**Benchtop three-axis dispensing robot**

**Who needs it and why**
- Meter workshops of public water and power utilities seal and pot housings by hand, with uneven beads and much rework.
- They buy by tender. Each robot is measured against this sheet at delivery, and wear parts must be sold by more than one maker.
- Volume: 400 a year.

**What it must do**
- Work volume: 300 x 300 x 100 mm.
- Payload: 10 kg on the table, 5 kg on the tool mount.
- Speed: 800 mm/s horizontally, 320 mm/s vertically.
- Repeatability: 0.02 mm.
- At least 130 mm free between table and tool mount when the tool is up.
- Duty: one shift a day for ten years.

**Limits**
- At most 550 mm wide, 600 mm deep and 700 mm high, controls and sockets included.
- At most 40 kg, so that two people can lift it.

**What it must fit**
- Workshop fixtures: M4 threads, five across by four deep, at 40 mm pitch.
- Syringe holders, on one level line of a vertical face: two M4 threads 15 mm apart, two 4 mm pin holes 30 mm apart, two M5 threads 50 mm apart.
- Mains: 110 or 220 V, IEC C14 inlet.
- Two 9-pin D-sub ports and a mini-DIN port at the front; a 37-pin D-sub port at the rear.

**Safety and surroundings**
- Emergency stop to ISO 13850, within reach of a seated operator.
- The tool must not drop when power fails or the stop is pressed.
- Adhesive spilled on the base must not reach the electrics.
- Hands must be kept away from the moving drives.
- Wear parts can be changed on site with hand tools.

## Design

**1. What each axis has to push**

I plan 5 m/s² for the horizontal axes. Full speed then takes 0.8² / (2 x 5) = 64 mm of the 300.

- Table: about 1.7 kg of moving parts and 10 kg of work, 11.7 x 5 = 59 N.
- Head: about 5 kg and a 5 kg tool, 10 x 5 = 50 N.
- Vertical ram: about 1 kg and the tool, 6 x 9.81 = 59 N to hold, and 6 x 11.81 = 71 N to lift at 2 m/s², or about 76 N with friction and the rotor.

**2. The work moves and the bridge stands still**

The table runs front to back. The head runs along a fixed bridge and carries the ram.

- A bridge that travels over a fixed table loses. Its two columns (4.7 kg) and the loaded head (10 kg) already exceed the loaded table before the beam is counted, and both sides would need driving in step.
- An arm on one column loses too. With the head at its far end, 98 N acts 380 mm out. A column of this section would tilt by 37,000 x 252 / (69,000 x 122,000) = 0.0011 rad, and the head would sink 0.4 mm.

**3. One belt drive for all three axes**

A screw of 10 mm lead would have to turn at 4,800 rpm for 800 mm/s, too fast for a stepper. A 20-tooth pulley of 3 mm pitch moves 60 mm a turn and needs 800 rpm.

Every axis therefore has a NEMA 23 stepper, an HTD 3M belt 15 mm wide, an idler on two 685 bearings, a belt clamp and an optical home sensor. The motor is sunk into its mounting, so the belt pulls only 11 mm from the flange. With 40 N in each run that is 80 x 11 = 0.9 N m.

**4. Motor and pulley for each axis**

I rate a motor at half its holding torque.

| Axis | Holding torque | Pulley radius | Rated force | Needed |
|---|---|---|---|---|
| Table | 1.5 N m | 9.55 mm | 78 N | 59 N |
| Head | 1.2 N m | 9.55 mm | 62 N | 50 N |
| Ram | 1.2 N m | 6.68 mm | 89 N | 71 N |

The head's motor on the table would leave 3 N for friction and its own rotor, so the table gets a 76 mm long motor instead of 56, run at 1.5 of its 1.9 N m. The ram gets 14 teeth: with 20 it would have 62 N, less than it needs to lift.

**5. A ram that stays up**

A belt doesn't hold a load by itself. A spring-applied brake of 1.5 N m sits on the ram motor's rear shaft and holds 1.5 / 0.00668 = 224 N against 59 N. The motor lies behind the head, which gives the head its overhang.

If the belt tears, the brake holds nothing, and ram and tool can fall on a hand at the fixture: 100 mm in √(2 x 0.1 / 9.81) = 0.14 s. Before release the ram must get a catch that works without the belt, and its drop must be tested under full load with the belt cut. The model doesn't have this catch yet. Still to be worked out are what sets it off, how far the ram drops before it grips, and where it grips: the blocks and their travel take up 185 mm of the ram's 202 mm rail, which leaves 17 mm.

**6. Guides that last ten years**

Table and head each run on two 15 mm profile rails, 63 mm apart, with four blocks. The ram has one rail and two blocks.

The tool's mounting face lies 137 mm ahead of the head's rail seats, and the tool hangs further out. I estimate that its weight, the head's own and the acceleration together load a block with under 300 N. At a rating of 4.61 kN the life is (4,610 / 300)³ x 50 km, about 180,000 km. One shift a day, 250 days a year, at an average of 0.3 m/s makes about 22,000 km in ten years.

**7. A bridge that doesn't sway**

- The columns are 25 x 108 mm extrusions. Between foot and beam bolts 252 mm is free, so each has 12 x 69,000 x 122,000 / 252³ = 6,300 N/mm sideways. The head's 50 N shifts the bridge by 0.004 mm.
- The beam is an extrusion open to the front. Rails, belt and motor lie inside it, and two closed cells at the rear resist twist.
- A front strip closes the beam. The carriage reaches the head through the slots above and below the strip.
- Pairs of dowels place columns, beam, table, head and tool block. The piece that goes over each pair has one hole and one slot, so scatter in their distance doesn't bind.

**8. The ends of travel**

Polyurethane buffers touch metal 2 mm beyond the travel of table and head, and 2.5 mm beyond the ram's. The loaded table at full speed brings about 4 J. I estimate under 6 mm of squeeze, still to be tested. At 6.4 mm the guide blocks begin to leave their rails. If the test comes close to that, table and head need stiffer buffers.

**9. Adhesive outside, cables inside**

- A sheet cover spans the table's drive. The saddle dips under its skirts and rises outside them to the table.
- Under the cover a closed kerb, 3 mm high, surrounds the trough with belt and rails. A spill on the deck can't run down to the table's motor.
- The head's cables lie in a carrier on the beam, drop into the beam and go down inside the left column to the base.

**10. Electrics and the stop**

A 48 V 200 W supply feeds three drivers. A 24 V 50 W supply feeds logic, sensors and brake. They stand on the bottom plate, which comes off as a unit.

The stop button has two closed contacts. One cuts the 24 V of relay, brake and dispenser; the other opens the relay coil's return. The relay takes the mains from the motor supply.

**Making, at 400 a year**

- **Base:** sand-cast A356, then milled. It joins deck, ribs, column pads and motor seat in one piece. Deck and side walls are 7 mm, and the sides have 1.5° of draft. A die of this size isn't worth making for 400.
- **Nose:** moulded ABS, 3 mm walls. The control openings are milled afterwards, because their axes lie 25° off the mould's pull.
- **Columns, beam, front strip, ram:** 6063 extrusions, sawn. Only seats, the beam's motor pocket, ends and holes are machined.
- **Saddle, table, carriage, head plate, tool block and small blocks:** milled 6061. The stop dog and idler slides are 7075.
- **Covers and panels:** laser-cut steel or aluminium, bent where needed.
- **Idler pins:** turned 42CrMo4.
- **Bought:** motors, brake, belts, pulleys, rails, buffers, carrier, supplies, drivers, switches and sockets.

**Assembly and service**

1. Fit the table's motor, rails, belt and saddle to the casting, then end plates, cover and table.
2. Build the head's drive in the beam on a bench, and close it with the strip.
3. Bolt on the left column, the beam and the right column.
4. Build the vertical axis on the head plate and hang it on the carriage. The lower screws go in through the ram, let down 88 mm.
5. Lay in the cables. Fit beam cover, nose, rear panel, bottom plate with its electrics, feet and head cover.

Belt tension is set with the table's cover off, through the left column, and through the head's floor.

**Check against the brief**

- Volume of 400 a year: the processes suit it; machine hours are still to be worked out; not costed.
- Work volume: met, 300 x 300 x 100 mm.
- Payloads: not shown yet. The head has 62 - 50 = 12 N left for friction and its rotor; these must be worked out, as must the load on the ram's guide. If 12 N is too little, the head must accelerate more slowly.
- Speed: 800 rpm, and 457 rpm for the ram; torque at speed to be tested.
- Repeatability of 0.02 mm: to be tested. Table motor stiffness is 157 x 2π / 1.2 = 820 N/mm, so 16 N of friction alone would use it up; on the head, with 660 N/mm, 13 N would. If friction is higher, the axes need position feedback, which isn't in the model yet.
- Free height: met, 323 - 170 = 153 mm against 130.
- Size: met, 485 wide, 520 deep over stop button and rear sockets, 601 high, against 550, 600 and 700.
- Mass: met, about 32 kg against 40.
- Duty: met for the guides of table and head; the ram's guide, belts and cables to be tested.
- Fixture threads, syringe mount, mains and ports: met. 5 x 4 M4 at 40 mm; M4, 4 mm pins and M5 at 15, 30 and 50 mm; C14, 110 or 220 V; two DE-9 and a mini-DIN in front, a DC-37 behind.
- Emergency stop: on the front panel, 100 mm above the bench, within a seated operator's reach; conformity to be tested.
- Tool held without power: missed. Brake torque holds it only as long as the belt is whole, and the catch for a torn belt is still to be designed; drop during closing to be tested.
- Spills: the trough is protected; the seam between nose and base and the rear panel's openings are to be tested.
- Hands: drives are covered; openings to be tested with a test finger.
- Wear parts: belts, bearings, rails and motors are trade sizes, changed with hand tools. A second maker must still be found for each, the ram's motor with brake included. A new belt means taking off the table, the head or the ram first.

**Trade-offs**

- Control is open loop, so a stalled motor isn't noticed. That part I don't accept: encoders or a regular check at the home sensors must be settled before release.
- Softer buffers must not be fitted to table or head; the belt clamp would strike its home sensor.
- The ram's single rail saves width and mass, but gives the least stiff guide of the three.
- The carrier has only 38 mm of length to spare with the head at the right.

design.py (build123d, millimetres) builds the pieces and their assembly, and ends with product, the parts list, where each made piece names the folder of its shop programs. Its other words: bodies: what moves as one, the first standing still; joins: how the copies of a body hold; joints: a tree, each at 0 in the pose drawn; holds_by: the pair that keeps a setting, or hand, or load; couples: gears, screws, belts and cables; cables: drawn only; order: each copy with the way it comes from, and how far; show: about six seconds of the product at work; slings: cloth or cord fast to two bodies; carries: the load of its use; yearly: how many are made in a year; spec: the ratings, loads, sizes and flows of such a product; drives: what moves each axis; tools: tool points with their payload. Part 1 of 4:

FILE: design.py
"""Benchtop three-axis dispensing robot, 300 x 300 x 100 mm.

The table (Y) runs on the base; the head (X) runs on a fixed bridge and carries the tool ram (Z).
All three axes share one drive kit: stepper, toothed belt, idler, belt clamp, home sensor and profile rails.
"""

import math
from collections import namedtuple

from build123d import *


# ---------------------------------------------------------------- travel and pose
XY_TRAVEL, Z_TRAVEL = 300, 100
HEAD_X = -126  # middle of the head
TABLE_Y = 118  # middle of the table

# ---------------------------------------------------------------- drive kit
# Its frame: origin on the motor's axis in the drive plane, x toward the idler, z toward the carriage.
CHANNEL, WEB = 30, 7  # the belt's channel: its width, and the wall under its floor, which is the drive plane
KEEL = 20  # half the width of the rib in which the channel lies
MOTOR_FACE, RAIL_SEAT, RAIL_SHOULDER = 5, 14, 16  # heights over the drive plane; the motor is sunk in, so that the belt pulls 11 from its flange
RAIL_GAUGE = 63
RAIL_W, RAIL_H, RAIL_WAIST, RAIL_PITCH, RAIL_SINK = 15, 10, 12.6, 40, 4.5  # miniature profile rail, size 15
LONG_RAIL, SHORT_RAIL = 402, 202
LONG_RAIL_HOLES = [(k - 4.5) * RAIL_PITCH for k in range(10)]
SHORT_RAIL_HOLES = [(k - 2) * RAIL_PITCH for k in range(5)]
BLOCK_L, BLOCK_STEEL, BLOCK_W, BLOCK_GAP, BLOCK_H = 42.1, 26.7, 32, 4, 16
BLOCK_HOLES, BLOCK_THREAD = (20, 25), 4
BLOCK_SPREAD = 43  # between the two blocks of a rail
BLOCK_TOP = RAIL_SEAT + BLOCK_H
BLOCK_SCREW_SEAT = BLOCK_TOP + 6.5
ROOF, CARRIAGE_TOP, TUNNEL = 40, 46, 26  # the carriage's tunnel over belt and pulleys
DATUM, DATUM_FOOT = (RAIL_GAUGE - BLOCK_W) / 2, BLOCK_TOP - 2  # a rib beside the tunnel lies against the reference sides of one rail's blocks
MOTOR_SIDE, MOTOR_BOLTS, MOTOR_PILOT, MOTOR_FLANGE, MOTOR_REAR = 56.4, 47.14, 38.1, 5, 14  # NEMA 23
SHAFT_D, Z_SHAFT_D, SHAFT_L, SHAFT_FLAT = 8, 6.35, 28, 0.5
MOTOR_POCKET, DEEP_MOTOR_POCKET = (57.4, 6.5), (59, 8.5)  # width, corner radius
SHORT_MOTOR, LONG_MOTOR = 56, 76
PILOT_BORE, PILOT_LEAD = 38.2, 0.5
BRAKE_D, BRAKE_L = 56, 32
BELT_PITCH, BELT_W, BELT_BACK, BELT_LAND = 3, 15, 0.8, 0.38  # HTD 3M
BELT_TOOTH = [(0.4, 1.13), (0.88, 0.55), (1.1, 0)]  # half a tooth: along the belt, depth
PULLEY_TEETH, Z_PULLEY_TEETH = 20, 14  # Z lifts the tool, and is geared lower; all idlers have the larger number
PULLEY_FOOT, PULLEY_RIM, PULLEY_FLANGE, PULLEY_FACE, PULLEY_HUB_D = 7, 2, 1, 16, 16
RADIUS_A_TOOTH = BELT_PITCH / (2 * math.pi)
PITCH_R = PULLEY_TEETH * RADIUS_A_TOOTH
Z_MOTOR_SHIFT = round((PULLEY_TEETH - Z_PULLEY_TEETH) * RADIUS_A_TOOTH, 2)  # it keeps the clamped run parallel to the rail
PULLEY_TOP = PULLEY_FOOT + PULLEY_FACE + 2 * PULLEY_FLANGE
HUB_TOP = MOTOR_FACE + SHAFT_L  # the hub faces outward, and is set flush with the shaft's end
BELT_MID = (PULLEY_FOOT + PULLEY_TOP) / 2
LONG_BELT, SHORT_BELT = 810, 432  # each run is tensioned to 40 N: 0.9 N m at the motor's flange, 1.5 N m at Z's peak force
LONG_SPAN = (LONG_BELT - PULLEY_TEETH * BELT_PITCH) / 2
SHORT_SPAN = (SHORT_BELT - (PULLEY_TEETH + Z_PULLEY_TEETH) * BELT_PITCH / 2) / 2
BEARING_BORE, BEARING_D, BEARING_W, BEARING_INNER = 5, 11, 5, 6.9  # 685
BEARING_PRESS = 0.01  # interference of the outer rings in the idler
BEARING_HEIGHTS = (PULLEY_FOOT, PULLEY_TOP - BEARING_W)
SPACER_L = BEARING_HEIGHTS[1] - BEARING_HEIGHTS[0] - BEARING_W
SLIDE_W, SLIDE_T, SLIDE_NOSE, SLIDE_TAIL = 26, 6, 9, 26
LUG_W, LUG_H, LUG_START = 9.6, 13.5, 15  # low enough to pass under the X axis's end block
TENSION_PLAY, TENSION_H = 1.5, 9.5  # the slide moves this far each way
POST_AT, POST_D, POST_L = 16.5, 5, 24
LOCK_AT = [(18, -8.5), (18, 8.5)]
PIN_PRESS, PIN_JOURNAL, PIN_COLLAR, PIN_FOOT, PIN_TOP, PIN_LEAD = 5.03, 4.99, 6.8, 0.2, 27.5, (0.4, 0.8)
CLIP_GROOVE, CLIP_T, CLIP_SLOT, CLIP_AT = 3.2, 0.6, 0.65, PULLEY_TOP + 0.1  # DIN 6799
JAW_L, JAW_BACK, JAW_FOOT, JAW_HEEL, JAW_GROOVE = 21, 1, 7.5, 34, 2.5  # its foot passes over the motor's pilot
JAW_FACE = round(PITCH_R - BELT_LAND, 2)
JAW_LANE, JAW_DOWEL, JAW_SHIFT = 5, (3, 5.5), -6.5  # the dowel's diameter and depth; on X and Y the jaw lies off its carriage's middle
JAW_MOUNTS = [(-7, JAW_LANE), (7, JAW_LANE)]
CLAMP_SCREWS, CLAMP_TOP, CLAMP_T, CLAMP_SQUEEZE = [(-3.5, 26.8), (3.5, 26.8)], 38, 2, 0.1  # a strap clamp: the screws, tightened to 0.5 N m, pull between the belt and the jaw's heel
CLAMP_FACE = PITCH_R + BELT_BACK - CLAMP_SQUEEZE
FLAG_T, FLAG_H, FLAG_SHANK, FLAG_EDGES, FLAG_TIP = 1, 12, 8, (5, 21), 22.5  # turned over on Z, it reaches down into the sunk sensor
SENSOR_EARS, SENSOR_FOOT, SENSOR_H, SENSOR_T, SENSOR_W, SENSOR_GAP = 19, 3, 11, 6.2, 12, 3
SENSOR_LANE, Z_SENSOR_SINK = JAW_BACK - FLAG_T / 2, 3.5  # on Z the belt's slanting run passes over the sensor
LONG_SENSOR_AT, SHORT_SENSOR_AT = 353.5, 36.5
LEAD_HOLE, BUSH_BORE, BUSH_HEAD, BUSH_PRESS = 12, 3, (15, 1.5), 0.1  # the hole passes the sensor's plug; a slit rubber bush then closes it round the lead
# The bumpers are met 2 to 2.5 beyond the travel, by metal. A loaded axis at full speed squeezes a pair by under 6: the blocks stay on their rails, and the jaw clear of the home sensor.
BUMPER_D, BUMPER_L, TABLE_BUMPER_L, BUMPER_PLATE, BUMPER_STUD, BUMPER_H = 12, 18, 25, 1.5, 6, 37

# ---------------------------------------------------------------- base
FOOT_D, FOOT_TIP, FOOT_H = 30, 24, 25
FEET = [(x, y) for x in (-191, 191) for y in (-156, 228)]
TRAY_T, TRAY_HALF, TRAY_FRONT, TRAY_REAR = 2, 208, -205, 253
BASE_BOTTOM, DECK = FOOT_H + TRAY_T, 128
BASE_HALF, BASE_FRONT, BASE_REAR = 210, -210, 258
BASE_WALL, BASE_DRAFT, BASE_EDGE, BASE_REAR_EDGE, BASE_FRONT_EDGE = 7, 1.5, 12, 3, 1.5
ROOM_FRONT, ROOM_REAR, ROOM_FILLET, ROOT_FILLET = -201, 247, 5, 2.5  # inside at the rim
BED_HALF, RIBS, RIB_T, RIB_BOTTOM = 54, (-45, 148), 6, 96
TRAY_SCREWS = [(x, y) for x in (-198, 198) for y in (-192, 30, 125)]
SIDE_BOSSES = [(191, -205, -185), (181, -166, -146), (191, 23, 37), (191, 118, 132), (179, 218, 251)]  # inner x, front, rear
PAD_TOP, PAD_BLEND = 122, 6
Y_PLANE, Y_MOTOR, BED_BOTTOM, KEEL_FLARE = 108, 210, 111, 3
Y_MIDDLE = 22  # middle of the table's travel
TROUGH = [(98, -190, 241, RAIL_SHOULDER), (RAIL_GAUGE + RAIL_W, -186, 238, RAIL_SEAT), (CHANNEL, -198, Y_MOTOR, 0)]  # width, front, rear, floor
TROUGH_R = 6.5
KERB_HALF, KERB_TOP, KERB_R = 52, DECK + 3, 6  # a rim round the trough keeps spills on the deck out of it
FRONT_WINDOW, REAR_WINDOW, WINDOW_R = (-14, 186, 57, 106), (-174, 174, 38, 106), 7  # x and z
PANEL_SEAT, PANEL_T, PANEL_HALF, PANEL_BOTTOM, PANEL_TOP = 254, 1.5, 190, 29, 115  # rear panel
PANEL_RECESS = (-PANEL_HALF - 1, PANEL_HALF + 1, BASE_BOTTOM - 10, PANEL_TOP + 1)
PANEL_SCREWS = [(x, z) for x in (-184, 184) for z in (45, 99)]
HARNESS_HOLE, HARNESS_Z = 22, 78  # from the left column into the base

# ---------------------------------------------------------------- nose and its controls
NOSE_HALF, NOSE_FRONT, NOSE_BOTTOM, NOSE_TOP, NOSE_CREASE, NOSE_LEAN = 207, -249, 27, 126, 63, 25
NOSE_WALL, NOSE_DRAFT, NOSE_CORNER, NOSE_HEEL, NOSE_EDGE, NOSE_BLEND = 3, 1.5, 13, 9, 6, 12
RECESS, RECESS_DEPTH, RECESS_DRAFT, RECESS_BLEND = (24, 177, 38, 59), 9, 5, 1
NOSE_BOSSES, BOSS_D, BOSS_PILOT, BOSS_DRAFT = [(-170, 47), (34, 47), (169, 47), (-170, 111), (-68, 111), (68, 111), (135, 111)], 8.4, 3.35, 0.55
CONTROL_ROW = 41  # up the slope from the crease
LAMP_X, PURGE_X, PROGRAM_X, MODE_X, START_X, STOP_X = -4, 21, 51, 82, 112, 162
LAMP_THREAD, BUTTON_THREAD, STOP_THREAD, STOP_DISC, STOP_HEAD = 6, 16, 22, 44, 32
PROGRAM_BEZEL, PROGRAM_CUT = (22, 27), (19, 24)
MODE_BEZEL, MODE_CUT = (18, 22), (14, 19)
PURGE_BEZEL, START_BEZEL = (18,), (19, 24)
PORT_Z, DSUB_XS, DIN_X = 48.5, (61, 106), 147
DSUB9_SCREWS, DSUB37_SCREWS, DIN_SCREWS, DIN_CUT = 25, 63.5, 21, 13  # DE-9, DC-37 and mini-DIN
DSUB_BACK, DSUB_BACK_H = {DSUB9_SCREWS: 19.3, DSUB37_SCREWS: 57.7}, 10.7  # their rear shells, to IEC 60807-3
DSUB_ROOM = (1.6, 1.1)  # their cut-outs are so much wider and higher

# ---------------------------------------------------------------- table axis
COVER_T, COVER_BEND = 1.2, 1.2
Y_COVER_W, Y_COVER_FRONT, Y_COVER_REAR, Y_COVER_TOP, Y_SKIRT = 132, -208, 252, 157, 17
END_T, END_W, END_H = 8, 127, Y_COVER_TOP - COVER_T - DECK
END_YS = (Y_COVER_FRONT + END_T / 2, Y_COVER_REAR - END_T / 2)
Y_COVER_SCREWS, END_SCREWS, END_SCREW_SEAT = (-40, 40), (-50, -16, 16, 50), 9
KERB = (-KERB_HALF, KERB_HALF, Y_COVER_FRONT + END_T, Y_COVER_REAR - END_T, KERB_R)  # the end plates stand against it
TABLE_W, TABLE_L, TABLE_T, TABLE_TOP, TABLE_R = 190, 150, 11, 170, 4
TABLE_GRID, TABLE_SCREWS = (5, 4, 40), (144, 70)
SADDLE_L, SADDLE_HALF, SADDLE_CHEEK, SADDLE_BODY, SADDLE_LEG, SADDLE_R = 90, 77, 67.5, 61, 53.5, 8
SADDLE_FOOT, SADDLE_DIP, SADDLE_TOP = 22.5, 30.5, TABLE_TOP - TABLE_T - Y_PLANE  # over the drive plane

# ---------------------------------------------------------------- bridge
WIDTH = 485
COLUMN_T, COLUMN_FRONT, COLUMN_D, COLUMN_BOTTOM, COLUMN_TOP, COLUMN_R = 25, 135, 108, 35, 470, 3
COLUMN_MID, COLUMN_REAR = COLUMN_FRONT + COLUMN_D / 2, COLUMN_FRONT + COLUMN_D
INNER = WIDTH / 2 - COLUMN_T  # the columns' inner faces
COLUMN_GROOVES, GROOVE_W, GROOVE_DEPTH = (COLUMN_MID - 23, COLUMN_MID + 23), 4, 2
COLUMN_CELLS, CELL_W = [(160, 173), (190, 217)], 17  # the rear one is the cable way
CABLE_WAY = sum(COLUMN_CELLS[1]) / 2
FOOT_BOLTS = [(y, z) for y in (COLUMN_MID - 41, COLUMN_MID + 41) for z in (48, 107)]
FOOT_DOWELS = [(y, HARNESS_Z) for y in (COLUMN_MID - 41, COLUMN_MID + 41)]
FOOT_BOLT_THREAD = 14.5  # deep in the pads; the lower front holes are drilled through the wall
BOLT_SINK = (11, 8)
CAP_T, CAP_SINK, CAP_SCREWS = 3, 6.8, (COLUMN_MID - 33, COLUMN_MID + 33)
BEAM_Z, BEAM_HALF, BEAM_FRONT, BEAM_REAR, BEAM_LIP, BEAM_CHAMFER = 411, 57, 138, 241, 49, 1.5
BEAM_BOLTS = [(y, BEAM_Z + side * z) for y, z in ((146, 52), (183, 50)) for side in (-1, 1)]
BEAM_DOWELS = [(179, BEAM_Z + side * 42) for side in (-1, 1)]
BEAM_SEAM, SEAM_W, SEAM_DEPTH = 165, 1, 0.5  # fine vee grooves run along the beam's top and the front strip
X_PLANE, X_MOTOR, BEAM_BACK = 187, 188, 184
BEAM_WALL, BEAM_BOSS, BEAM_BAY, BEAM_CELL_WALL, BEAM_CELL = 6, 48.3, 32, 3, (189, 236)
STRIP_FRONT, STRIP_T, STRIP_HALF, STRIP_L, STRIP_CHAMFER = 137, 3, 39.5, 434, 1.5
STRIP_SCREWS, STOCK_SCREWS = (-23.5, 23.5), (-34, 34)
STOCK_T, STOCK_W, STOCK_H, STOCK_SCREW_SEAT = 8, 77, X_PLANE - RAIL_SEAT - STRIP_FRONT - STRIP_T, 14  # end blocks
STOCK_X, STOCK_BUMPERS = INNER - STOCK_T / 2, (-27.5, 27.5)
BACK_T, BACK_HALF = 1.5, 56  # rear cover
BACK_SCREWS = [(x, BEAM_Z + side * 45) for x in (-200, 0, 200) for side in (-1, 1)]
DROP_HOLE, DROP_X = 20, -182  # where the carrier's cables enter the beam
CARRIAGE_L, CARRIAGE_HALF, POST_INNER, X_BLOCKS_SHIFT = 79, 47.5, 40.5, -4
POST_GAPS, POST_GAP_R = [(-47, -32), (-19, -12), (4, 11), (24, 31)], 3.4  # over the blocks' outer screws
POST_GAP_END = POST_INNER - 4  # the gaps' round ends lie past the posts, which so keep square corners
HEAD_BOLTS = [(x, side * 44) for side in (-1, 1) for x in (-34.5, 26.5)]  # in the head's frame: one each side of the Z rail and the belt
HEAD_DOWELS = [(-17.5, side * 44) for side in (-1, 1)]
HEAD_BOLT_SINK, HEAD_BOLT_GRIP = 7.5, 5.5

# ---------------------------------------------------------------- head (x from its middle)
HEAD_W, HEAD_FRONT, HEAD_REAR, HEAD_BOTTOM, HEAD_TOP, HEAD_R = 86, 47, 131, 348, 601, 8
HOOD_REAR, HOOD_BOTTOM = 203, 505  # the overhang
HEAD_SCREWS = [(119.5, 373.5), (119.5, 552)]
Z_PLANE, Z_MOTOR, Z_BELT_X, Z_RAIL_X, Z_RAIL_MID, Z_JAW = 115, 569, 6.5, -22.5, 460, 58.5
Z_MOTOR_X, Z_SENSOR_X, Z_SENSOR_Z = Z_BELT_X + Z_MOTOR_SHIFT, Z_BELT_X + SENSOR_LANE, Z_MOTOR - SHORT_SENSOR_AT
PLATE_HALF, PLATE_BACK, PLATE_BOTTOM, PLATE_TOP = 41.75, 125, 350, 598
PLATE_TAPER, PLATE_TOP_HALF = 558, 41  # it narrows above the cover's screws, where the welded lid keeps the cover from springing
PLATE_WEB, PLATE_POCKET, PLATE_POCKET_DEPTH, PLATE_R = PLATE_BACK - Z_PLANE, (-37, -14, 384, 442), 13, 6.5
DOG_X, DOG_Z, DOG_W, DOG_WEB, DOG_FOOT, DOG_FOOT_T, DOG_R, DOG_SCREWS = 33, 503, 12, 14, 40, 8, 4.2, (-15, 15)  # the ram's stop dog
DOG_BUMPER_Y, DOG_OVERTRAVEL = 108, 2.5
DOG_REACH = DOG_WEB / 2 + BUMPER_L + DOG_OVERTRAVEL
Z_STOPS = (DOG_Z - Z_TRAVEL - DOG_REACH, DOG_Z + DOG_REACH)  # the ends of the dog's way in the head plate
SENSOR_POCKET = (Z_SENSOR_X - 13, Z_SENSOR_X + 13, Z_SENSOR_Z - 3.5, Z_SENSOR_Z + 3.5, 2.4)
LEAD_SLOT = (Z_SENSOR_X - 3.5, Z_SENSOR_X + 3.5, Z_SENSOR_Z - 18, Z_SENSOR_Z, 3.2)  # for the home sensor's lead and plug
KEY_HOLE = 5  # for the keys that set a belt's tension
RAM_HALF, RAM_FRONT, RAM_R, RAM_BOTTOM, RAM_TOP = 39, 52, 6, 334, 552
RAM_PAD, RAM_CELL = -5, (29, 55, 69)
RAM_DATUM = Z_RAIL_X + BLOCK_W / 2
TOOL_HALF, TOOL_FRONT, TOOL_REAR, TOOL_T, TOOL_CHAMFER = 40, 36, 79, 11, 2.5
TOOL_M4, TOOL_DOWEL, TOOL_M5 = 7.5, 15, 25
TOOL_BOLTS, TOOL_PINS = [(x, 61) for x in (-34, 34)], [(x, 70) for x in (-34, 34)]
FLOOR_SCREWS, FLOOR_GAP = [(x, 117) for x in (-30, 30)], 1.5
SHELF_T, SHELF_TOP, SHELF_FOOT, SHELF_SCREWS = 3, 510, 484, [(-26, 492), (26, 492)]
SHELF_TONGUE, HOOD_NOTCH, HOOD_NOTCH_R = (2, 235), (-37, -20, 524), 3
CARRIER_Y, CARRIER_W, CARRIER_H, CARRIER_WALL, CARRIER_PITCH, CARRIER_R = 221, 20, 14, 1.5, 20, 26
CARRIER_LEAST_R = 18  # its loop stands wider than this; with the head at the right end it needs 387 of its 425 mm
CARRIER_FIXED, CARRIER_MOVING = -150, -16  # its two mouths, on the beam and on the head
CARRIER_LOW, CARRIER_HIGH = BEAM_Z + BEAM_HALF + CARRIER_H / 2, SHELF_TOP + CARRIER_H / 2
CARRIER_PATH = [(CARRIER_FIXED, CARRIER_LOW, 0), (-60, CARRIER_LOW, 300), (50, 486, CARRIER_R), (50, 541, CARRIER_R), (-112, CARRIER_HIGH, 60), (HEAD_X + CARRIER_MOVING, CARRIER_HIGH, 0)]
CARRIER_SCREWS = (5, 13)  # from each mouth
SHELF_CARRIER = [(CARRIER_MOVING + x, CARRIER_Y) for x in CARRIER_SCREWS]
HEAD_SOCKET, HEAD_SOCKET_AT, HEAD_SOCKET_EARS, EAR_H = (20, 24, 9), (-10, 175), 28, 1.5  # brake and sensor plug in on the shelf
SHELF_SOCKET = [(HEAD_SOCKET_AT[0], HEAD_SOCKET_AT[1] + side * HEAD_SOCKET_EARS / 2) for side in (-1, 1)]

# ---------------------------------------------------------------- electrics
BOARD_AT, BOARD_SIZE, BOARD_R, BOARD_T, BOARD_Z = (-5, -125), (170, 110), 2, 1.6, FOOT_H + 10
BOARD_HOLES = [(x, y) for x in (-80, 0, 80) for y in (-50, 50)]
SOCKETS = {  # keyed plugs on the motion board
    "lamp": (-62, -46), "purge": (-50, -46), "program": (-28, -46), "mode": (12, -46), "start": (22, -46), "stop": (34, -46), "pendant": (48, -46), "serial": (64, -46),
    "keyboard": (77, -32), "io": (76, 8), "fan": (-77, -31), "Y driver": (-77, -13), "Z driver": (-77, 7), "X driver": (-77, 27),
    "X home": (-64, 46), "Z home": (-51, 46), "brake": (-39, 46), "Y home": (-26, 46), "dispenser": (-13, 46), "pedal": (12, 46), "relay": (24, 46), "supply": (50, 46)}
DRIVER_SIZE, DRIVER_EARS, DRIVER_X, DRIVER_YS = (75.5, 118, 34), 112, -140, {"Y": -128, "Z": -4, "X": 120}
MOTOR_SUPPLY, MOTOR_SUPPLY_AT, MOTOR_SUPPLY_HOLES = (115, 215, 30), (118, 45), [(x, y) for x in (-25, 25) for y in (-75, 75)]
LOGIC_SUPPLY, LOGIC_SUPPLY_AT, LOGIC_SUPPLY_HOLES = (82, 99, 30), (5, 5), [(0, -30), (0, 25)]
RELAY_SIZE, RELAY_AT, RELAY_EARS = (50, 34, 36), (-10, 112), 60
FILTER_SIZE, FILTER_AT, FILTER_EARS = (44, 35, 29), (70, 196), 54
BASE_EARTH, PANEL_EARTH, WASHER_T, EAR_T = (45, 75), (106, 68), 0.5, 0.8
EARTH_ATS = [(152, 165), (128, 165), BASE_EARTH]  # on the bottom plate: from the inlet, to the rear panel, to the casting
INLET_AT, INLET_CUT, INLET_SCREWS = (145, 72), (27.5, 47.5), 40  # IEC C14
IO_AT, ROUND_SOCKETS, ROUND_THREAD = (72, 92), [(-50, 72), (-80, 72)], 16  # DC-37 and GX16
FAN_AT, FAN_SIZE, FAN_T, FAN_SCREWS = (-138, 72), 60, 25, 50
FAN_SLOTS = [(k * 7, length) for k, length in zip(range(-3, 4), (34, 46, 52, 54, 52, 46, 34))]
VENT_W = 4
TRAY_VENTS = [(x, y) for x in range(100, 171, 10) for y in (-160, -105)]
BACK_VENTS, VENT_L = range(110, 191, 10), 44

# ---------------------------------------------------------------- standard threads and screws
PITCH = {3: 0.5, 4: 0.7, 5: 0.8, 6: 1}
CLEAR = {3: 3.4, 4: 4.5, 5: 5.5, 6: 6.6}
CAP_HEAD = {3: (5.5, 2.5), 4: (7, 3), 5: (8.5, 4), 6: (10, 5)}  # ISO 4762: head, key
BUTTON_HEAD = {3: (5.7, 1.65, 2), 4: (7.6, 2.2, 2.5)}  # ISO 7380: head, height, key
THIN_HEAD = (6, 0.8, 2)  # M3: head, height, key
HEX_HEAD = (7, 2.8)  # ISO 4017, M4: across flats, height
LEAD_IN, DRILL_POINT = 0.3, 140
SLOT_PLAY, SLOT_RUN = 0.02, 2  # a dowel's slot is so much wider than the dowel, and so much longer than wide

UP, DOWN, LEFT, RIGHT, FORE, AFT = (0, 0, 1), (0, 0, -1), (-1, 0, 0), (1, 0, 0), (0, -1, 0), (0, 1, 0)
ON_HEAD = Location((HEAD_X, 0, 0))
Y_KIT = Plane((0, Y_MOTOR, Y_PLANE), x_dir=FORE, z_dir=UP)
X_KIT = Plane((X_MOTOR, X_PLANE, BEAM_Z), x_dir=LEFT, z_dir=FORE)
Z_KIT = Plane((Z_BELT_X, Z_PLANE, Z_MOTOR), x_dir=DOWN, z_dir=FORE)
SLOPE = Plane((0, NOSE_FRONT, NOSE_CREASE), x_dir=RIGHT, z_dir=(0, -math.cos(math.radians(NOSE_LEAN)), math.sin(math.radians(NOSE_LEAN))))
PORT_FLOOR = Plane((0, NOSE_FRONT + RECESS_DEPTH, PORT_Z), x_dir=RIGHT, z_dir=FORE)
REAR_FACE = PANEL_SEAT + PANEL_T


# ================================================================ holes
# kind: "tap", "drill", "ream" or "slot"; at: the mouths; way: into the metal; sink: a counterbore's diameter and depth; along: the way a slot runs.
Holes = namedtuple("Holes", "kind d depth way at through sink along", defaults=(True, None, None))


def tapped(thread, depth, way, at, through=False):
    return Holes("tap", thread, depth, way, at, through)


def cleared(thread, depth, way, at, sink=None):
    return Holes("drill", CLEAR[thread], depth, way, at, True, sink)


def reamed(d, depth, way, at, through=False):
    return Holes("ream", d, depth, way, at, through)


def hole_and_slot(name, d, depth, way, at):
    """What goes over a pair of dowels: a reamed hole, and a slot in line with it that takes up the scatter of their distance."""
    first, second = at
    along = tuple((Vector(second) - Vector(first)).normalized())
    return {name: reamed(d, depth, way, [first]), f"{name} slot": Holes("slot", d + SLOT_PLAY, depth, way, [second], False, along=along)}


def pilot(holes):
    """Diameter and full depth of the drill that opens these holes."""
    d = {"tap": holes.d - PITCH.get(holes.d, 0), "ream": holes.d - 0.15, "drill": holes.d}[holes.kind]
    return round(d, 2), holes.depth + (0 if holes.through else {"tap": 3 * PITCH.get(holes.d, 0), "ream": 1, "drill": 0}[holes.kind])


def point_length(d):
    return d / 2 / math.tan(math.radians(DRILL_POINT / 2))


def moved(frame, table):
    """A table of holes, taken from a kit's frame into its piece."""
    return {name: h._replace(at=[tuple(frame.from_local_coords(p)) for p in h.at], way=tuple(frame.from_local_coords(h.way) - frame.origin)) for name, h in table.items()}


def slot_cutter(slots):
    with BuildPart() as cutter:
        for width, depth, taper in ((slots.d, slots.depth, 0), (slots.d + 2 * LEAD_IN, LEAD_IN, 45)):
            with BuildSketch(*[Plane(at, x_dir=slots.along, z_dir=slots.way) for at in slots.at]):
                SlotCenterToCenter(SLOT_RUN, width)
            extrude(amount=depth, taper=taper)
    return cutter.part


def add_holes(table):
    cutters = []
    for holes in table.values():
        if holes.kind == "slot":
            cutters.append(slot_cutter(holes))
            continue
        r, (core, full) = holes.d / 2, pilot(holes)
        mouth = [(holes.sink[0] / 2, 0), (holes.sink[0] / 2, -holes.sink[1]), (r, -holes.sink[1])] if holes.sink else [(r + LEAD_IN, 0), (r, -LEAD_IN)] if holes.kind == "ream" else [(r, 0)]
        wall = full if holes.kind == "ream" else holes.depth
        floor = [(0, -wall)] if holes.through else [(core / 2, -wall)] * (wall < full) + [(core / 2, -full), (0, -full - point_length(core))]
        with BuildPart() as cutter:
            with BuildSketch(Plane.XZ):
                Polygon((0, 0), *mouth, (r, -wall), *floor, align=None)
            revolve(axis=Axis.Z)
        cutters += [place * cutter.part for place in seats(holes.at, holes.way)]
    add(cutters, mode=Mode.SUBTRACT)


def threads(table):
    return [dict(male=False, d=h.d, pitch=PITCH[h.d], to=list(Vector(p) + Vector(h.way) * h.depth), **{"from": list(p)}) for h in table.values() if h.kind == "tap" for p in h.at]


def seats(points, way, depth=0):
    """Places for screws or pins that go in along way, depth below the given points."""
    return [Plane(Vector(p) + Vector(way) * depth, z_dir=-Vector(way)).location for p in points]


def heads(holes, frame=Location(), lift=0):
    """Places for the screws that go through these holes, or into them from lift above."""
    return [frame * place for place in seats(holes.at, holes.way, holes.sink[1] if holes.sink else -lift)]


def square(x, y):
    return [(a * x / 2, b * y / 2) for a in (-1, 1) for b in (-1, 1)]


def kit_holes(span, sensor_at, web=WEB, motor_shift=0, sensor_sink=0):
    """What each axis needs in its drive plane."""
    return {
        "motor": tapped(4, RAIL_SEAT - MOTOR_FACE, DOWN, [(x, motor_shift + y, RAIL_SEAT) for x, y in square(MOTOR_BOLTS, MOTOR_BOLTS)], True),
        "lock": tapped(4, web, DOWN, [(span + x, y, 0) for x, y in LOCK_AT], True),
        "post": reamed(POST_D, web, DOWN, [(span + POST_AT, 0, 0)], True),
        "sensor": tapped(3, web - sensor_sink, DOWN, [(sensor_at, SENSOR_LANE + side * SENSOR_EARS / 2, -sensor_sink) for side in (-1, 1)], True),
        "sensor lead": Holes("drill", LEAD_HOLE, WEB, DOWN, [(sensor_at, SENSOR_LANE, 0)])}


def rail_holes(middle, lanes, pattern):
    return {"rail": tapped(3, 7.5, DOWN, [(middle + x, y, RAIL_SEAT) for y in lanes for x in pattern])}


def carriage_holes(lanes, top, jaw_at, blocks_at=0):
    return {
        "jaw dowel": reamed(JAW_DOWEL[0], CARRIAGE_TOP - ROOF, UP, [(jaw_at, JAW_LANE, ROOF)], True),
        "block": cleared(3, top - BLOCK_TOP, DOWN, [(blocks_at + side * BLOCK_SPREAD / 2 + x, lane + y, top) for lane in lanes for side in (-1, 1) for x, y in square(*BLOCK_HOLES)], (6, top - BLOCK_SCREW_SEAT)),
        "jaw": cleared(3, top - ROOF, DOWN, [(jaw_at + x, y, top) for x, y in JAW_MOUNTS], (6, top - ROOF - 3))}


LANES, Z_LANES = (-RAIL_GAUGE / 2, RAIL_GAUGE / 2), (Z_RAIL_X - Z_BELT_X,)
Z_RAIL_AT = Z_MOTOR - Z_RAIL_MID
Z_BLOCKS_AT = Z_RAIL_AT - Z_TRAVEL / 2
POST_TOP = X_PLANE - PLATE_BACK  # the X carriage's posts reach the head plate
FRONT_WALL = ROOM_FRONT - BASE_FRONT

BASE_HOLES = {
    **moved(Y_KIT, {**kit_holes(LONG_SPAN, LONG_SENSOR_AT), **rail_holes(Y_MOTOR - Y_MIDDLE, LANES, LONG_RAIL_HOLES)}),
    "end plate": tapped(3, 8.5, DOWN, [(x, y, DECK) for x in END_SCREWS for y in END_YS]),
    "foot": tapped(6, 18, UP, [(x, y, BASE_BOTTOM) for x, y in FEET]),
    "tray": tapped(4, 10, UP, [(x, y, BASE_BOTTOM) for x, y in TRAY_SCREWS]),
    "earth": tapped(4, 8, UP, [(*BASE_EARTH, BED_BOTTOM)]),
    "nose": cleared(4, FRONT_WALL + 3, AFT, [(x, BASE_FRONT, z) for x, z in NOSE_BOSSES]),
    "panel": tapped(4, 8, FORE, [(x, PANEL_SEAT, z) for x, z in PANEL_SCREWS]),
    "left bolts": tapped(6, FOOT_BOLT_THREAD, RIGHT, [(-INNER, y, z) for y, z in FOOT_BOLTS]),
    "right bolts": tapped(6, FOOT_BOLT_THREAD, LEFT, [(INNER, y, z) for y, z in FOOT_BOLTS]),
    "left dowels": reamed(6, 9, RIGHT, [(-INNER, y, z) for y, z in FOOT_DOWELS]),
    "right dowels": reamed(6, 9, LEFT, [(INNER, y, z) for y, z in FOOT_DOWELS]),
    "harness": Holes("drill", HARNESS_HOLE, 18, RIGHT, [(-INNER, CABLE_WAY, HARNESS_Z)])}
END_HOLES = {
    "foot": cleared(3, END_H, DOWN, [(x, 0, END_H) for x in END_SCREWS], (6, END_H - END_SCREW_SEAT)),
    "cover": tapped(3, 7, DOWN, [(x, 0, END_H) for x in Y_COVER_SCREWS])}
SADDLE_HOLES = {
    **carriage_holes(LANES, CARRIAGE_TOP, JAW_SHIFT),
    **{f"{end} bumper": tapped(4, BUMPER_STUD + 1.5, (-side, 0, 0), [(side * SADDLE_L / 2, y, BUMPER_H) for y in LANES]) for end, side in (("rear", -1), ("front", 1))},
    "table": tapped(4, 11, DOWN, [(x, y, SADDLE_TOP) for y, x in square(*TABLE_SCREWS)]),
    "dowel": reamed(4, 8, DOWN, [(0, side * TABLE_SCREWS[0] / 2, SADDLE_TOP) for side in (-1, 1)])}
TABLE_HOLES = {
    "grid": tapped(4, TABLE_T, DOWN, [(*tuple(p.position)[:2], TABLE_T) for p in GridLocations(TABLE_GRID[2], TABLE_GRID[2], *TABLE_GRID[:2])], True),
    "saddle": cleared(4, TABLE_T, DOWN, [(x, y, TABLE_T) for x, y in square(*TABLE_SCREWS)], (8, 4.5)),
    **hole_and_slot("dowel", 4, 6, UP, [(side * TABLE_SCREWS[0] / 2, 0, 0) for side in (-1, 1)])}
SLIDE_HOLES = {
    "pin": reamed(BEARING_BORE, SLIDE_T, DOWN, [(0, 0, SLIDE_T)], True),
    "tension": tapped(4, SLIDE_TAIL - POST_AT - POST_D / 2, LEFT, [(SLIDE_TAIL, 0, TENSION_H)], True)}
JAW_HOLES = {
    "mount": tapped(3, 10, DOWN, [(x, y, ROOF) for x, y in JAW_MOUNTS]),
    "dowel": reamed(*JAW_DOWEL, DOWN, [(0, JAW_LANE, ROOF)]),
    "clamp": tapped(3, JAW_FACE - JAW_BACK, FORE, [(x, JAW_FACE, z) for x, z in CLAMP_SCREWS], True),
    "flag": tapped(3, JAW_FACE - JAW_BACK, FORE, [(x, JAW_FACE, FLAG_H) for x, _ in JAW_MOUNTS], True)}
BEAM_HOLES = {
    **moved(X_KIT, {**kit_holes(LONG_SPAN, LONG_SENSOR_AT), **rail_holes(X_MOTOR + X_BLOCKS_SHIFT, LANES, LONG_RAIL_HOLES)}),
    "end block": tapped(3, 7.5, AFT, [(side * STOCK_X, X_PLANE - RAIL_SEAT, BEAM_Z + z) for side in (-1, 1) for z in STOCK_SCREWS]),
    "back": tapped(3, BEAM_REAR - BEAM_CELL[1], FORE, [(x, BEAM_REAR, z) for x, z in BACK_SCREWS], True),
    "carrier": tapped(3, BEAM_CELL_WALL, DOWN, [(CARRIER_FIXED + x, CARRIER_Y, BEAM_Z + BEAM_HALF) for x in CARRIER_SCREWS], True),
    "drop": Holes("drill", DROP_HOLE, BEAM_HALF - BEAM_BAY, DOWN, [(DROP_X, CARRIER_Y, BEAM_Z + BEAM_HALF)]),
    "left bolts": tapped(5, 14.5, RIGHT, [(-INNER, y, z) for y, z in BEAM_BOLTS]),
    "right bolts": tapped(5, 14.5, LEFT, [(INNER, y, z) for y, z in BEAM_BOLTS]),
    "left dowels": reamed(4, 8, RIGHT, [(-INNER, y, z) for y, z in BEAM_DOWELS]),
    "right dowels": reamed(4, 8, LEFT, [(INNER, y, z) for y, z in BEAM_DOWELS])}
BEAM_HOLES["lock"] = cleared(4, WEB, FORE, [(x, y + WEB, z) for x, y, z in BEAM_HOLES["lock"].at])  # the X slide is locked from behind, under the beam's cover
STOCK_HOLES = {
    "bumper": tapped(4, STOCK_T, LEFT, [(STOCK_T / 2, y, BUMPER_H - RAIL_SEAT) for y in STOCK_BUMPERS], True),
    "foot": cleared(3, STOCK_H, DOWN, [(0, y, STOCK_H) for y in STOCK_SCREWS], (6, STOCK_H - STOCK_SCREW_SEAT)),
    "strip": tapped(3, 7, DOWN, [(0, y, STOCK_H) for y in STRIP_SCREWS])}
CAP_HOLES = {"screw": cleared(3, CAP_T, DOWN, [(0, y - COLUMN_MID, CAP_T) for y in CAP_SCREWS], (CAP_SINK, (CAP_SINK - CLEAR[3]) / 2))}
STRIP_HOLES = {"screw": cleared(3, STRIP_T, AFT, [(side * STOCK_X, STRIP_FRONT, BEAM_Z + z) for side in (-1, 1) for z in STRIP_SCREWS])}
CARRIAGE_HOLES = {
    **carriage_holes(LANES, CARRIAGE_TOP, JAW_SHIFT, X_BLOCKS_SHIFT),
    "head": tapped(4, 12, DOWN, [(-x, y, POST_TOP) for x, y in HEAD_BOLTS]),
    "dowel": reamed(4, 8, DOWN, [(-x, y, POST_TOP) for x, y in HEAD_DOWELS])}
PLATE_FRONT = Z_PLANE - RAIL_SHOULDER
PLATE_HOLES = {
    **moved(Z_KIT, {**kit_holes(SHORT_SPAN, SHORT_SENSOR_AT, PLATE_WEB, Z_MOTOR_SHIFT, Z_SENSOR_SINK), **rail_holes(Z_RAIL_AT, Z_LANES, SHORT_RAIL_HOLES)}),
    "carriage": cleared(4, PLATE_BACK - PLATE_FRONT, AFT, [(x, PLATE_FRONT, BEAM_Z + z) for x, z in HEAD_BOLTS], (HEAD_BOLT_SINK, PLATE_BACK - HEAD_BOLT_GRIP - PLATE_FRONT)),
    **hole_and_slot("dowel", 4, 6, FORE, [(x, PLATE_BACK, BEAM_Z + z) for x, z in HEAD_DOWELS]),
    **{f"{name} shelf": tapped(4, PLATE_WEB, FORE, [(x, PLATE_BACK, z)], x > 0) for name, (x, z) in zip(("left", "right"), SHELF_SCREWS)},
    "floor": tapped(3, 7, UP, [(x, y, PLATE_BOTTOM) for x, y in FLOOR_SCREWS]),
    "left cover": tapped(3, 7, RIGHT, [(-PLATE_HALF, y, z) for y, z in HEAD_SCREWS]),
    "right cover": tapped(3, 7, LEFT, [(PLATE_HALF, y, z) for y, z in HEAD_SCREWS])}
PLATE_HOLES["post"] = reamed(POST_D, WEB, AFT, PLATE_HOLES["post"].at)  # blind, in the plate's thicker web
del PLATE_HOLES["sensor lead"]  # it leaves by a slot below the motor
RAM_HOLES = {
    **moved(Plane(Z_KIT.location * Location((Z_BLOCKS_AT, 0, 0))), carriage_holes(Z_LANES, Z_PLANE - RAM_FRONT, Z_JAW - Z_BLOCKS_AT)),
    "key": Holes("drill", KEY_HOLE, Z_PLANE - ROOF - RAM_FRONT, AFT, [(x, RAM_FRONT, z + Z_TRAVEL) for x, _, z in PLATE_HOLES["lock"].at]),  # over the idler's screws when the ram is down
    **{f"{name} head bolt": Holes("drill", HEAD_BOLT_SINK, Z_PLANE - level - RAM_FRONT, FORE, [(x, Z_PLANE - level, BEAM_Z + z)])
       for name, (x, z), level in zip(("left", "right"), HEAD_BOLTS[2:], (BLOCK_TOP, ROOF))},  # the head's bolts go in through these, the lower pair with the ram let down
    "dog": tapped(4, 10, FORE, [(DOG_X, Z_PLANE - ROOF, DOG_Z + z) for z in DOG_SCREWS]),
    "tool": tapped(4, 11, UP, [(x, y, RAM_BOTTOM) for x, y in TOOL_BOLTS]),
    "dowel": reamed(4, 8, UP, [(x, y, RAM_BOTTOM) for x, y in TOOL_PINS])}
DOG_HOLES = {
    "foot": cleared(4, DOG_FOOT_T, FORE, [(0, Z_PLANE - ROOF + DOG_FOOT_T, z) for z in DOG_SCREWS]),
    "bumper": tapped(4, DOG_WEB, DOWN, [(0, DOG_BUMPER_Y, DOG_WEB / 2)], True)}
TOOL_HOLES = {
    "ram": cleared(4, TOOL_T, UP, [(x, y, RAM_BOTTOM - TOOL_T) for x, y in TOOL_BOLTS], (8, 4.5)),
    **hole_and_slot("dowel", 4, 6, DOWN, [(x, y, RAM_BOTTOM) for x, y in TOOL_PINS]),
    "inner": tapped(4, 9, AFT, [(side * TOOL_M4, TOOL_FRONT, RAM_BOTTOM - TOOL_T / 2) for side in (-1, 1)]),
    "pins": reamed(4, 8, AFT, [(side * TOOL_DOWEL, TOOL_FRONT, RAM_BOTTOM - TOOL_T / 2) for side in (-1, 1)]),
    "outer": tapped(5, 10, AFT, [(side * TOOL_M5, TOOL_FRONT, RAM_BOTTOM - TOOL_T / 2) for side in (-1, 1)])}
TRAY_HOLES = {"standoff": Holes("drill", 4.2, TRAY_T, DOWN, [(BOARD_AT[0] + x, BOARD_AT[1] + y, BASE_BOTTOM) for x, y in BOARD_HOLES])}
MOTOR_SUPPLY_SCREWS = [(MOTOR_SUPPLY_AT[0] + x, MOTOR_SUPPLY_AT[1] + y) for x, y in MOTOR_SUPPLY_HOLES]
LOGIC_SUPPLY_SCREWS = [(LOGIC_SUPPLY_AT[0] + x, LOGIC_SUPPLY_AT[1] + y) for x, y in LOGIC_SUPPLY_HOLES]
DRIVER_SCREWS = [(DRIVER_X, y + side * DRIVER_EARS / 2) for y in DRIVER_YS.values() for side in (-1, 1)]
EAR_SCREWS = [(x + side * ears / 2, y) for (x, y), ears in ((RELAY_AT, RELAY_EARS), (FILTER_AT, FILTER_EARS)) for side in (-1, 1)]
TRAY_CUTS = [(CLEAR[6], FEET), (CLEAR[4], TRAY_SCREWS + MOTOR_SUPPLY_SCREWS + DRIVER_SCREWS + EAR_SCREWS + EARTH_ATS), (CLEAR[3], LOGIC_SUPPLY_SCREWS)]
PANEL_CUTS = [
    (CLEAR[4], [*PANEL_SCREWS, PANEL_EARTH] + [(FAN_AT[0] + x, FAN_AT[1] + z) for x, z in square(FAN_SCREWS, FAN_SCREWS)]),
    (CLEAR[3], [(INLET_AT[0] + side * INLET_SCREWS / 2, INLET_AT[1]) for side in (-1, 1)]),
    (ROUND_THREAD + 0.2, ROUND_SOCKETS)]
CONTROL_HOLES = [(LAMP_X, LAMP_THREAD + 0.2), (PURGE_X, BUTTON_THREAD + 0.2), (START_X, BUTTON_THREAD + 0.2), (STOP_X, STOP_THREAD + 0.3)]
CONTROL_WINDOWS, CUTTER_R = [(PROGRAM_X, PROGRAM_CUT), (MODE_X, MODE_CUT)], 1.6
PORT_SCREWS = [x + side * span / 2 for x, span in ((DSUB_XS[0], DSUB9_SCREWS), (DSUB_XS[1], DSUB9_SCREWS), (DIN_X, DIN_SCREWS)) for side in (-1, 1)]


def column_holes(side):
    """side: 1 for the right column, -1 for the left."""
    outer, inner, inward, outward = side * WIDTH / 2, side * INNER, (-side, 0, 0), (side, 0, 0)
    left_only = {
        "cables": Holes("drill", HARNESS_HOLE, (COLUMN_T - CELL_W) / 2 + 2, outward, [(inner, CABLE_WAY, z) for z in (HARNESS_Z, BEAM_Z)]),
        "key": Holes("drill", KEY_HOLE, COLUMN_T, inward, [(outer, X_PLANE - TENSION_H, BEAM_Z)])}  # in line with the X belt's tensioner
    return {
        "foot": cleared(6, COLUMN_T, inward, [(outer, y, z) for y, z in FOOT_BOLTS], BOLT_SINK),
        "beam": cleared(5, COLUMN_T, inward, [(outer, y, z) for y, z in BEAM_BOLTS], BOLT_SINK),
        **hole_and_slot("foot dowel", 6, 8, outward, [(inner, y, z) for y, z in FOOT_DOWELS]),
        **hole_and_slot("beam dowel", 4, 6, outward, [(inner, y, z) for y, z in BEAM_DOWELS]),
        "cap": tapped(3, 7, DOWN, [((outer + inner) / 2, y, COLUMN_TOP) for y in CAP_SCREWS]),
        **(left_only if side < 0 else {})}


# ================================================================ outlines and plain features
# An outline is a list of corners (u, v) or (u, v, radius).
def face_of(outline):
    with BuildSketch() as sketch:
        Polygon(*[corner[:2] for corner in outline], align=None)
        for u, v, *radius in outline:
            if radius and radius[0]:
                fillet(sketch.vertices().sort_by_distance((u, v, 0))[0], radius[0])
    face = sketch.face()
    return face if face.normal_at().Z > 0 else -face


def oblong(u0, u1, v0, v1, radius=0):
    return [(u0, v0, radius), (u1, v0, radius), (u1, v1, radius), (u0, v1, radius)]


def mirrored(half, about=0):
    """An outline from its half, mirrored in v = about."""
    return [(u, about + v, *rest) for u, v, *rest in half] + [(u, about - v, *rest) for u, v, *rest in reversed(half)]


def dsub_cut(screws, x, y):
    """A D-sub's cut-out, with an open slot for each screw."""
    half, high, slot = (DSUB_BACK[screws] + DSUB_ROOM[0]) / 2, (DSUB_BACK_H + DSUB_ROOM[1]) / 2, CLEAR[3] / 2
    end = screws / 2 + slot
    return mirrored([(x - end, slot, CUTTER_R), (x - half, slot), (x - half, high, 1), (x + half, high, 1), (x + half, slot), (x + end, slot, CUTTER_R)], y)


def motor_pocket(size, x, y, run_out=(0, 0)):
    """The pocket in which a motor is sunk; run_out opens it to the piece's edge."""
    width, radius = size
    return oblong(x - width / 2, x + width / 2 + run_out[0], y - width / 2, y + width / 2 + run_out[1], radius)


def prism(outline, axis, start, end, mode=Mode.ADD):
    """Extrudes an outline in (y, z) along X, in (x, z) along Y or in (x, y) along Z."""
    plane, way = {"X": (Plane.YZ.offset(start), RIGHT), "Y": (Plane.XZ.offset(-start), AFT), "Z": (Plane.XY.offset(start), UP)}[axis]
    extrude(plane * face_of(outline), amount=end - start, dir=way, mode=mode)


def block(x0, x1, y0, y1, z0, z1, mode=Mode.ADD):
    with Locations(((x0 + x1) / 2, (y0 + y1) / 2, (z0 + z1) / 2)):
        Box(abs(x1 - x0), abs(y1 - y0), abs(z1 - z0), mode=mode)


def pad(width, length, z0, z1, radius=0, mode=Mode.ADD):
    prism(oblong(-width / 2, width / 2, -length / 2, length / 2, radius), "Z", z0, z1, mode)


def rod(d, z0, z1, at=((0, 0),), mode=Mode.ADD):
    with Locations(*[(x, y, (z0 + z1) / 2) for x, y in at]):
        Cylinder(d / 2, abs(z1 - z0), mode=mode)


def hexagon(across_flats, z0, z1, mode=Mode.ADD):
    corner = across_flats / math.sqrt(3)
    prism([(corner * math.cos(k * math.pi / 3), corner * math.sin(k * math.pi / 3)) for k in range(6)], "Z", z0, z1, mode)


def spun(outline, mode=Mode.ADD):
    """Revolves an outline in (radius, z) about Z."""
    revolve(Plane.XZ * face_of(outline), Axis.Z, mode=mode)


def pilot_bore(kit):
    """The seat of a motor's pilot in the channel's walls, with its lead-in."""
    radius = PILOT_BORE / 2
    section = [(0, MOTOR_FACE), (radius + PILOT_LEAD, MOTOR_FACE), (radius, MOTOR_FACE + PILOT_LEAD), (radius, RAIL_SEAT), (0, RAIL_SEAT)]
    revolve(kit.location * Plane.XZ.location * face_of(section), Axis(kit.origin, kit.z_dir), mode=Mode.SUBTRACT)


def sharp_edges(shape):
    neighbours = {}
    for face in shape.faces():
        for edge in face.edges():
            neighbours.setdefault(edge, []).append(face)
    return [edge for edge, (one_face, *others) in neighbours.items() if any(one_face.normal_at(edge @ 0.5).get_angle(face.normal_at(edge @ 0.5)) > 20 for face in others)]


def lean(height, degrees):
    return height * math.tan(math.radians(degrees))


def drafted(outline_at, z0, z1, mode=Mode.ADD):
    """Lofts between the outlines that a function gives for two heights."""
    loft([Plane.XY.offset(z) * face_of(outline_at(z)) for z in (z0, z1)], ruled=True, mode=mode)


# ================================================================ base
def base_draft(z):
    return lean(z - BASE_BOTTOM, BASE_DRAFT)


def base_section(bottom):
    wide, narrow = BASE_HALF - base_draft(bottom), BASE_HALF - base_draft(DECK)
    return [(-wide, bottom), (wide, bottom), (narrow, DECK, BASE_EDGE), (-narrow, DECK, BASE_EDGE)]

def base_room(bottom=BASE_BOTTOM):
    """The hollow under the deck, less the bosses, ribs and the bed that stand in it."""
    ceiling, half = DECK - BASE_WALL, BASE_HALF - BASE_WALL
    with BuildPart() as room:
        drafted(lambda z: oblong(base_draft(z) - half, half - base_draft(z), ROOM_FRONT + lean(z - BASE_BOTTOM, 1), ROOM_REAR - base_draft(z)), bottom, ceiling)
        fillet(room.edges().filter_by_position(Axis.Z, BASE_BOTTOM + 1, DECK), ROOM_FILLET)
        for side in (-1, 1):
            for inner, front, rear in SIDE_BOSSES:
                drafted(lambda z: oblong(side * (inner - base_draft(z)), side * BASE_HALF, front - base_draft(z), rear + base_draft(z), 4), bottom, DECK, Mode.SUBTRACT)
        bed = mirrored([(Y_PLANE - WEB, KEEL, 3), (BED_BOTTOM, KEEL + KEEL_FLARE, 4), (BED_BOTTOM, BED_HALF, ROOM_FILLET), (DECK, BED_HALF + DECK - BED_BOTTOM)])
        prism([(x, z, *rest) for z, x, *rest in bed], "Y", BASE_FRONT, BASE_REAR, Mode.SUBTRACT)
        for middle in RIBS:
            rib = mirrored([(RIB_BOTTOM, RIB_T / 2, 2), (ceiling, RIB_T / 2 + 1, 3), (ceiling + 0.5, RIB_T + 4), (DECK, RIB_T + 4)], middle)
            prism([(y, z, *rest) for z, y, *rest in rib], "X", -BASE_HALF, BASE_HALF, Mode.SUBTRACT)
        fillet([edge for edge in sharp_edges(room.part) if edge.center().Z > BASE_BOTTOM + 1], ROOT_FILLET)
    return room.part


def pad_outline(side, z, face):
    """A column's pad from above; it blends into the side wall."""
    wall, front, rear = BASE_HALF - base_draft(z) - 0.5, COLUMN_FRONT - lean(PAD_TOP - z, BASE_DRAFT), COLUMN_REAR + lean(PAD_TOP - z, BASE_DRAFT)
    corners = [(wall - 5, front - 8), (wall, front - 8), (wall, front, PAD_BLEND), (face, front), (face, rear), (wall - 5, rear)]
    return [(side * x, *rest) for x, *rest in corners]


def base_outside(stock=0):
    """Stock is left on rim, front and pads; it grows toward the rim, which gives these faces their draft."""
    def spare(z):
        return stock * (1 + (DECK - z) / 150)

    bottom = BASE_BOTTOM - stock
    with BuildPart() as outside:
        prism(base_section(bottom), "Y", BASE_FRONT - 10, BASE_REAR + 10)
        prism([(BASE_FRONT - spare(z), z) for z in (DECK, bottom)] + [(BASE_REAR - base_draft(z), z) for z in (bottom, DECK)], "X", -WIDTH, WIDTH, Mode.INTERSECT)
        fillet(outside.faces().sort_by(Axis.Y)[-1].edges().filter_by_position(Axis.Z, BASE_BOTTOM + 1, DECK + 1), BASE_REAR_EDGE)
        for side in (-1, 1):
            drafted(lambda z: pad_outline(side, z, INNER + spare(z)), bottom, PAD_TOP)
    return outside.part


Y_MOTOR_POCKET = motor_pocket(DEEP_MOTOR_POCKET, 0, Y_MOTOR)


def make_base():
    with BuildPart() as base:
        add(base_outside())
        add(base_room(), mode=Mode.SUBTRACT)
        chamfer(base.faces().sort_by(Axis.Y)[0].edges().filter_by_position(Axis.Z, BASE_BOTTOM + 1, DECK + 1), BASE_FRONT_EDGE)
        prism(oblong(*KERB), "Z", DECK, KERB_TOP)
        for width, front, rear, floor in TROUGH:  # rail shoulders, rail seats and belt channel
            prism(oblong(-width / 2, width / 2, front, rear, TROUGH_R), "Z", Y_PLANE + floor, KERB_TOP, Mode.SUBTRACT)
        prism(Y_MOTOR_POCKET, "Z", Y_PLANE - WEB, Y_PLANE + MOTOR_FACE, Mode.SUBTRACT)
        pilot_bore(Y_KIT)
        prism(oblong(*FRONT_WINDOW, WINDOW_R), "Y", BASE_FRONT, ROOM_FRONT + 3, Mode.SUBTRACT)
        prism(oblong(*PANEL_RECESS, WINDOW_R), "Y", PANEL_SEAT, BASE_REAR, Mode.SUBTRACT)
        prism(oblong(*REAR_WINDOW, WINDOW_R), "Y", ROOM_REAR - 4, PANEL_SEAT, Mode.SUBTRACT)
        add_holes(BASE_HOLES)
    return base.part


def nose_body(inset):
    """The nose's skin, or with an inset the hollow in it."""
    def outline(y):
        less = inset + lean(BASE_FRONT - y, NOSE_DRAFT)
        heel, corner = NOSE_HEEL - inset, NOSE_CORNER - inset
        return [(less - NOSE_HALF, NOSE_BOTTOM + less, heel), (NOSE_HALF - less, NOSE_BOTTOM + less, heel), (NOSE_HALF - less, NOSE_TOP - less, corner), (less - NOSE_HALF, NOSE_TOP - less, corner)]

    front, crease = NOSE_FRONT + inset, NOSE_CREASE - lean(inset, NOSE_LEAN / 2)
    with BuildPart() as body:
        loft([Plane.XZ.offset(-y) * face_of(outline(y)) for y in (BASE_FRONT, NOSE_FRONT - 1)], ruled=True)
        prism([(BASE_FRONT, 0), (front, 0), (front, crease, NOSE_BLEND - inset), (front + lean(DECK + 2 - crease, NOSE_LEAN), DECK + 2), (BASE_FRONT, DECK + 2)], "X", -WIDTH, WIDTH, Mode.INTERSECT)
        face = [f for f in body.faces() if f.normal_at().Y < -0.8]
        fillet([e for f in face for e in f.edges() if sum(e in other.edges() for other in face) == 1], NOSE_EDGE - inset)
    return body.part


def recess_body(grow):
    x0, x1, z0, z1 = RECESS
    with BuildPart() as recess:
        sizes = [(NOSE_FRONT - 1, grow + lean(1, RECESS_DRAFT)), (NOSE_FRONT + RECESS_DEPTH + grow, grow - lean(RECESS_DEPTH + grow, RECESS_DRAFT))]
        loft([Plane.XZ.offset(-y) * face_of(oblong(x0 - more, x1 + more, z0 - more, z1 + more, 2 * RECESS_BLEND + grow)) for y, more in sizes], ruled=True)
        fillet(recess.faces().sort_by(Axis.Y)[-1].edges(), RECESS_BLEND + grow)
    return recess.part


def nose_outside():
    with BuildPart() as outside:
        add(nose_body(0))
        add(recess_body(0), mode=Mode.SUBTRACT)
        fillet(outside.faces().filter_by(Plane.XZ).sort_by(Axis.Y)[0].inner_wires()[0].edges(), RECESS_BLEND)
    return outside.part


def nose_inside():
    """What the mould's core forms: the hollow, less seven cored screw bosses, and the openings for the ports."""
    with BuildPart() as inside:
        add(nose_body(NOSE_WALL))
        add(recess_body(NOSE_WALL), mode=Mode.SUBTRACT)
        for x, z in NOSE_BOSSES:
            root = NOSE_FRONT + lean(max(z - NOSE_CREASE - BOSS_D, 0), NOSE_LEAN)
            behind_recess = RECESS[0] < x < RECESS[1] and z < RECESS[3]
            depth = BASE_FRONT - NOSE_FRONT - NOSE_WALL - 0.5 - (RECESS_DEPTH if behind_recess else lean(max(z + BOSS_PILOT / 2 - NOSE_CREASE, 0), NOSE_LEAN))
            with Locations(*seats([(x, BASE_FRONT, z)], AFT)):
                Cone(BOSS_D / 2, BOSS_D / 2 + lean(BASE_FRONT - root, BOSS_DRAFT), BASE_FRONT - root, align=(Align.CENTER, Align.CENTER, Align.MIN), mode=Mode.SUBTRACT)
                Cone(BOSS_PILOT / 2, BOSS_PILOT / 2 - lean(depth, BOSS_DRAFT), depth, align=(Align.CENTER, Align.CENTER, Align.MIN))
        with BuildSketch(PORT_FLOOR):
            add([face_of(dsub_cut(DSUB9_SCREWS, x, 0)) for x in DSUB_XS])
            with Locations((DIN_X, 0)):
                Circle(DIN_CUT / 2)
            with Locations(*[(x, 0) for x in PORT_SCREWS[4:]]):
                Circle(CLEAR[3] / 2)
        extrude(amount=-NOSE_WALL)
    return inside.part


def make_nose():
    with BuildPart() as nose:
        add(nose_outside())
        add(nose_inside(), mode=Mode.SUBTRACT)
        with BuildSketch(SLOPE):
            for x, d in CONTROL_HOLES:
                with Locations((x, CONTROL_ROW)):
                    Circle(d / 2)
            for x, size in CONTROL_WINDOWS:
                with Locations((x, CONTROL_ROW)):
                    RectangleRounded(*size, CUTTER_R)
        extrude(amount=-NOSE_WALL - 1, mode=Mode.SUBTRACT)
    return nose.part


TRAY_OUTLINE = oblong(-TRAY_HALF, TRAY_HALF, TRAY_FRONT, TRAY_REAR, 5)
PANEL_OUTLINE = oblong(-PANEL_HALF, PANEL_HALF, PANEL_BOTTOM, PANEL_TOP, WINDOW_R)
PANEL_WINDOWS = {"inlet": oblong(*[at + side * size / 2 for at, size in zip(INLET_AT, INLET_CUT) for side in (-1, 1)], 1), "I/O socket": dsub_cut(DSUB37_SCREWS, *IO_AT)}
BACK_OUTLINE = oblong(0.5 - INNER, INNER - 0.5, BEAM_Z - BACK_HALF, BEAM_Z + BACK_HALF, 2)


def make_bottom_plate():
    with BuildPart() as plate:
        with BuildSketch(Plane.XY.offset(FOOT_H)):
            add(face_of(TRAY_OUTLINE))
            for d, centres in TRAY_CUTS:
                with Locations(*centres):
                    Circle(d / 2, mode=Mode.SUBTRACT)
            with Locations(*TRAY_VENTS):  # air inlet
                SlotOverall(VENT_L, VENT_W, rotation=90, mode=Mode.SUBTRACT)
        extrude(amount=TRAY_T)
        add_holes(TRAY_HOLES)
    return plate.part
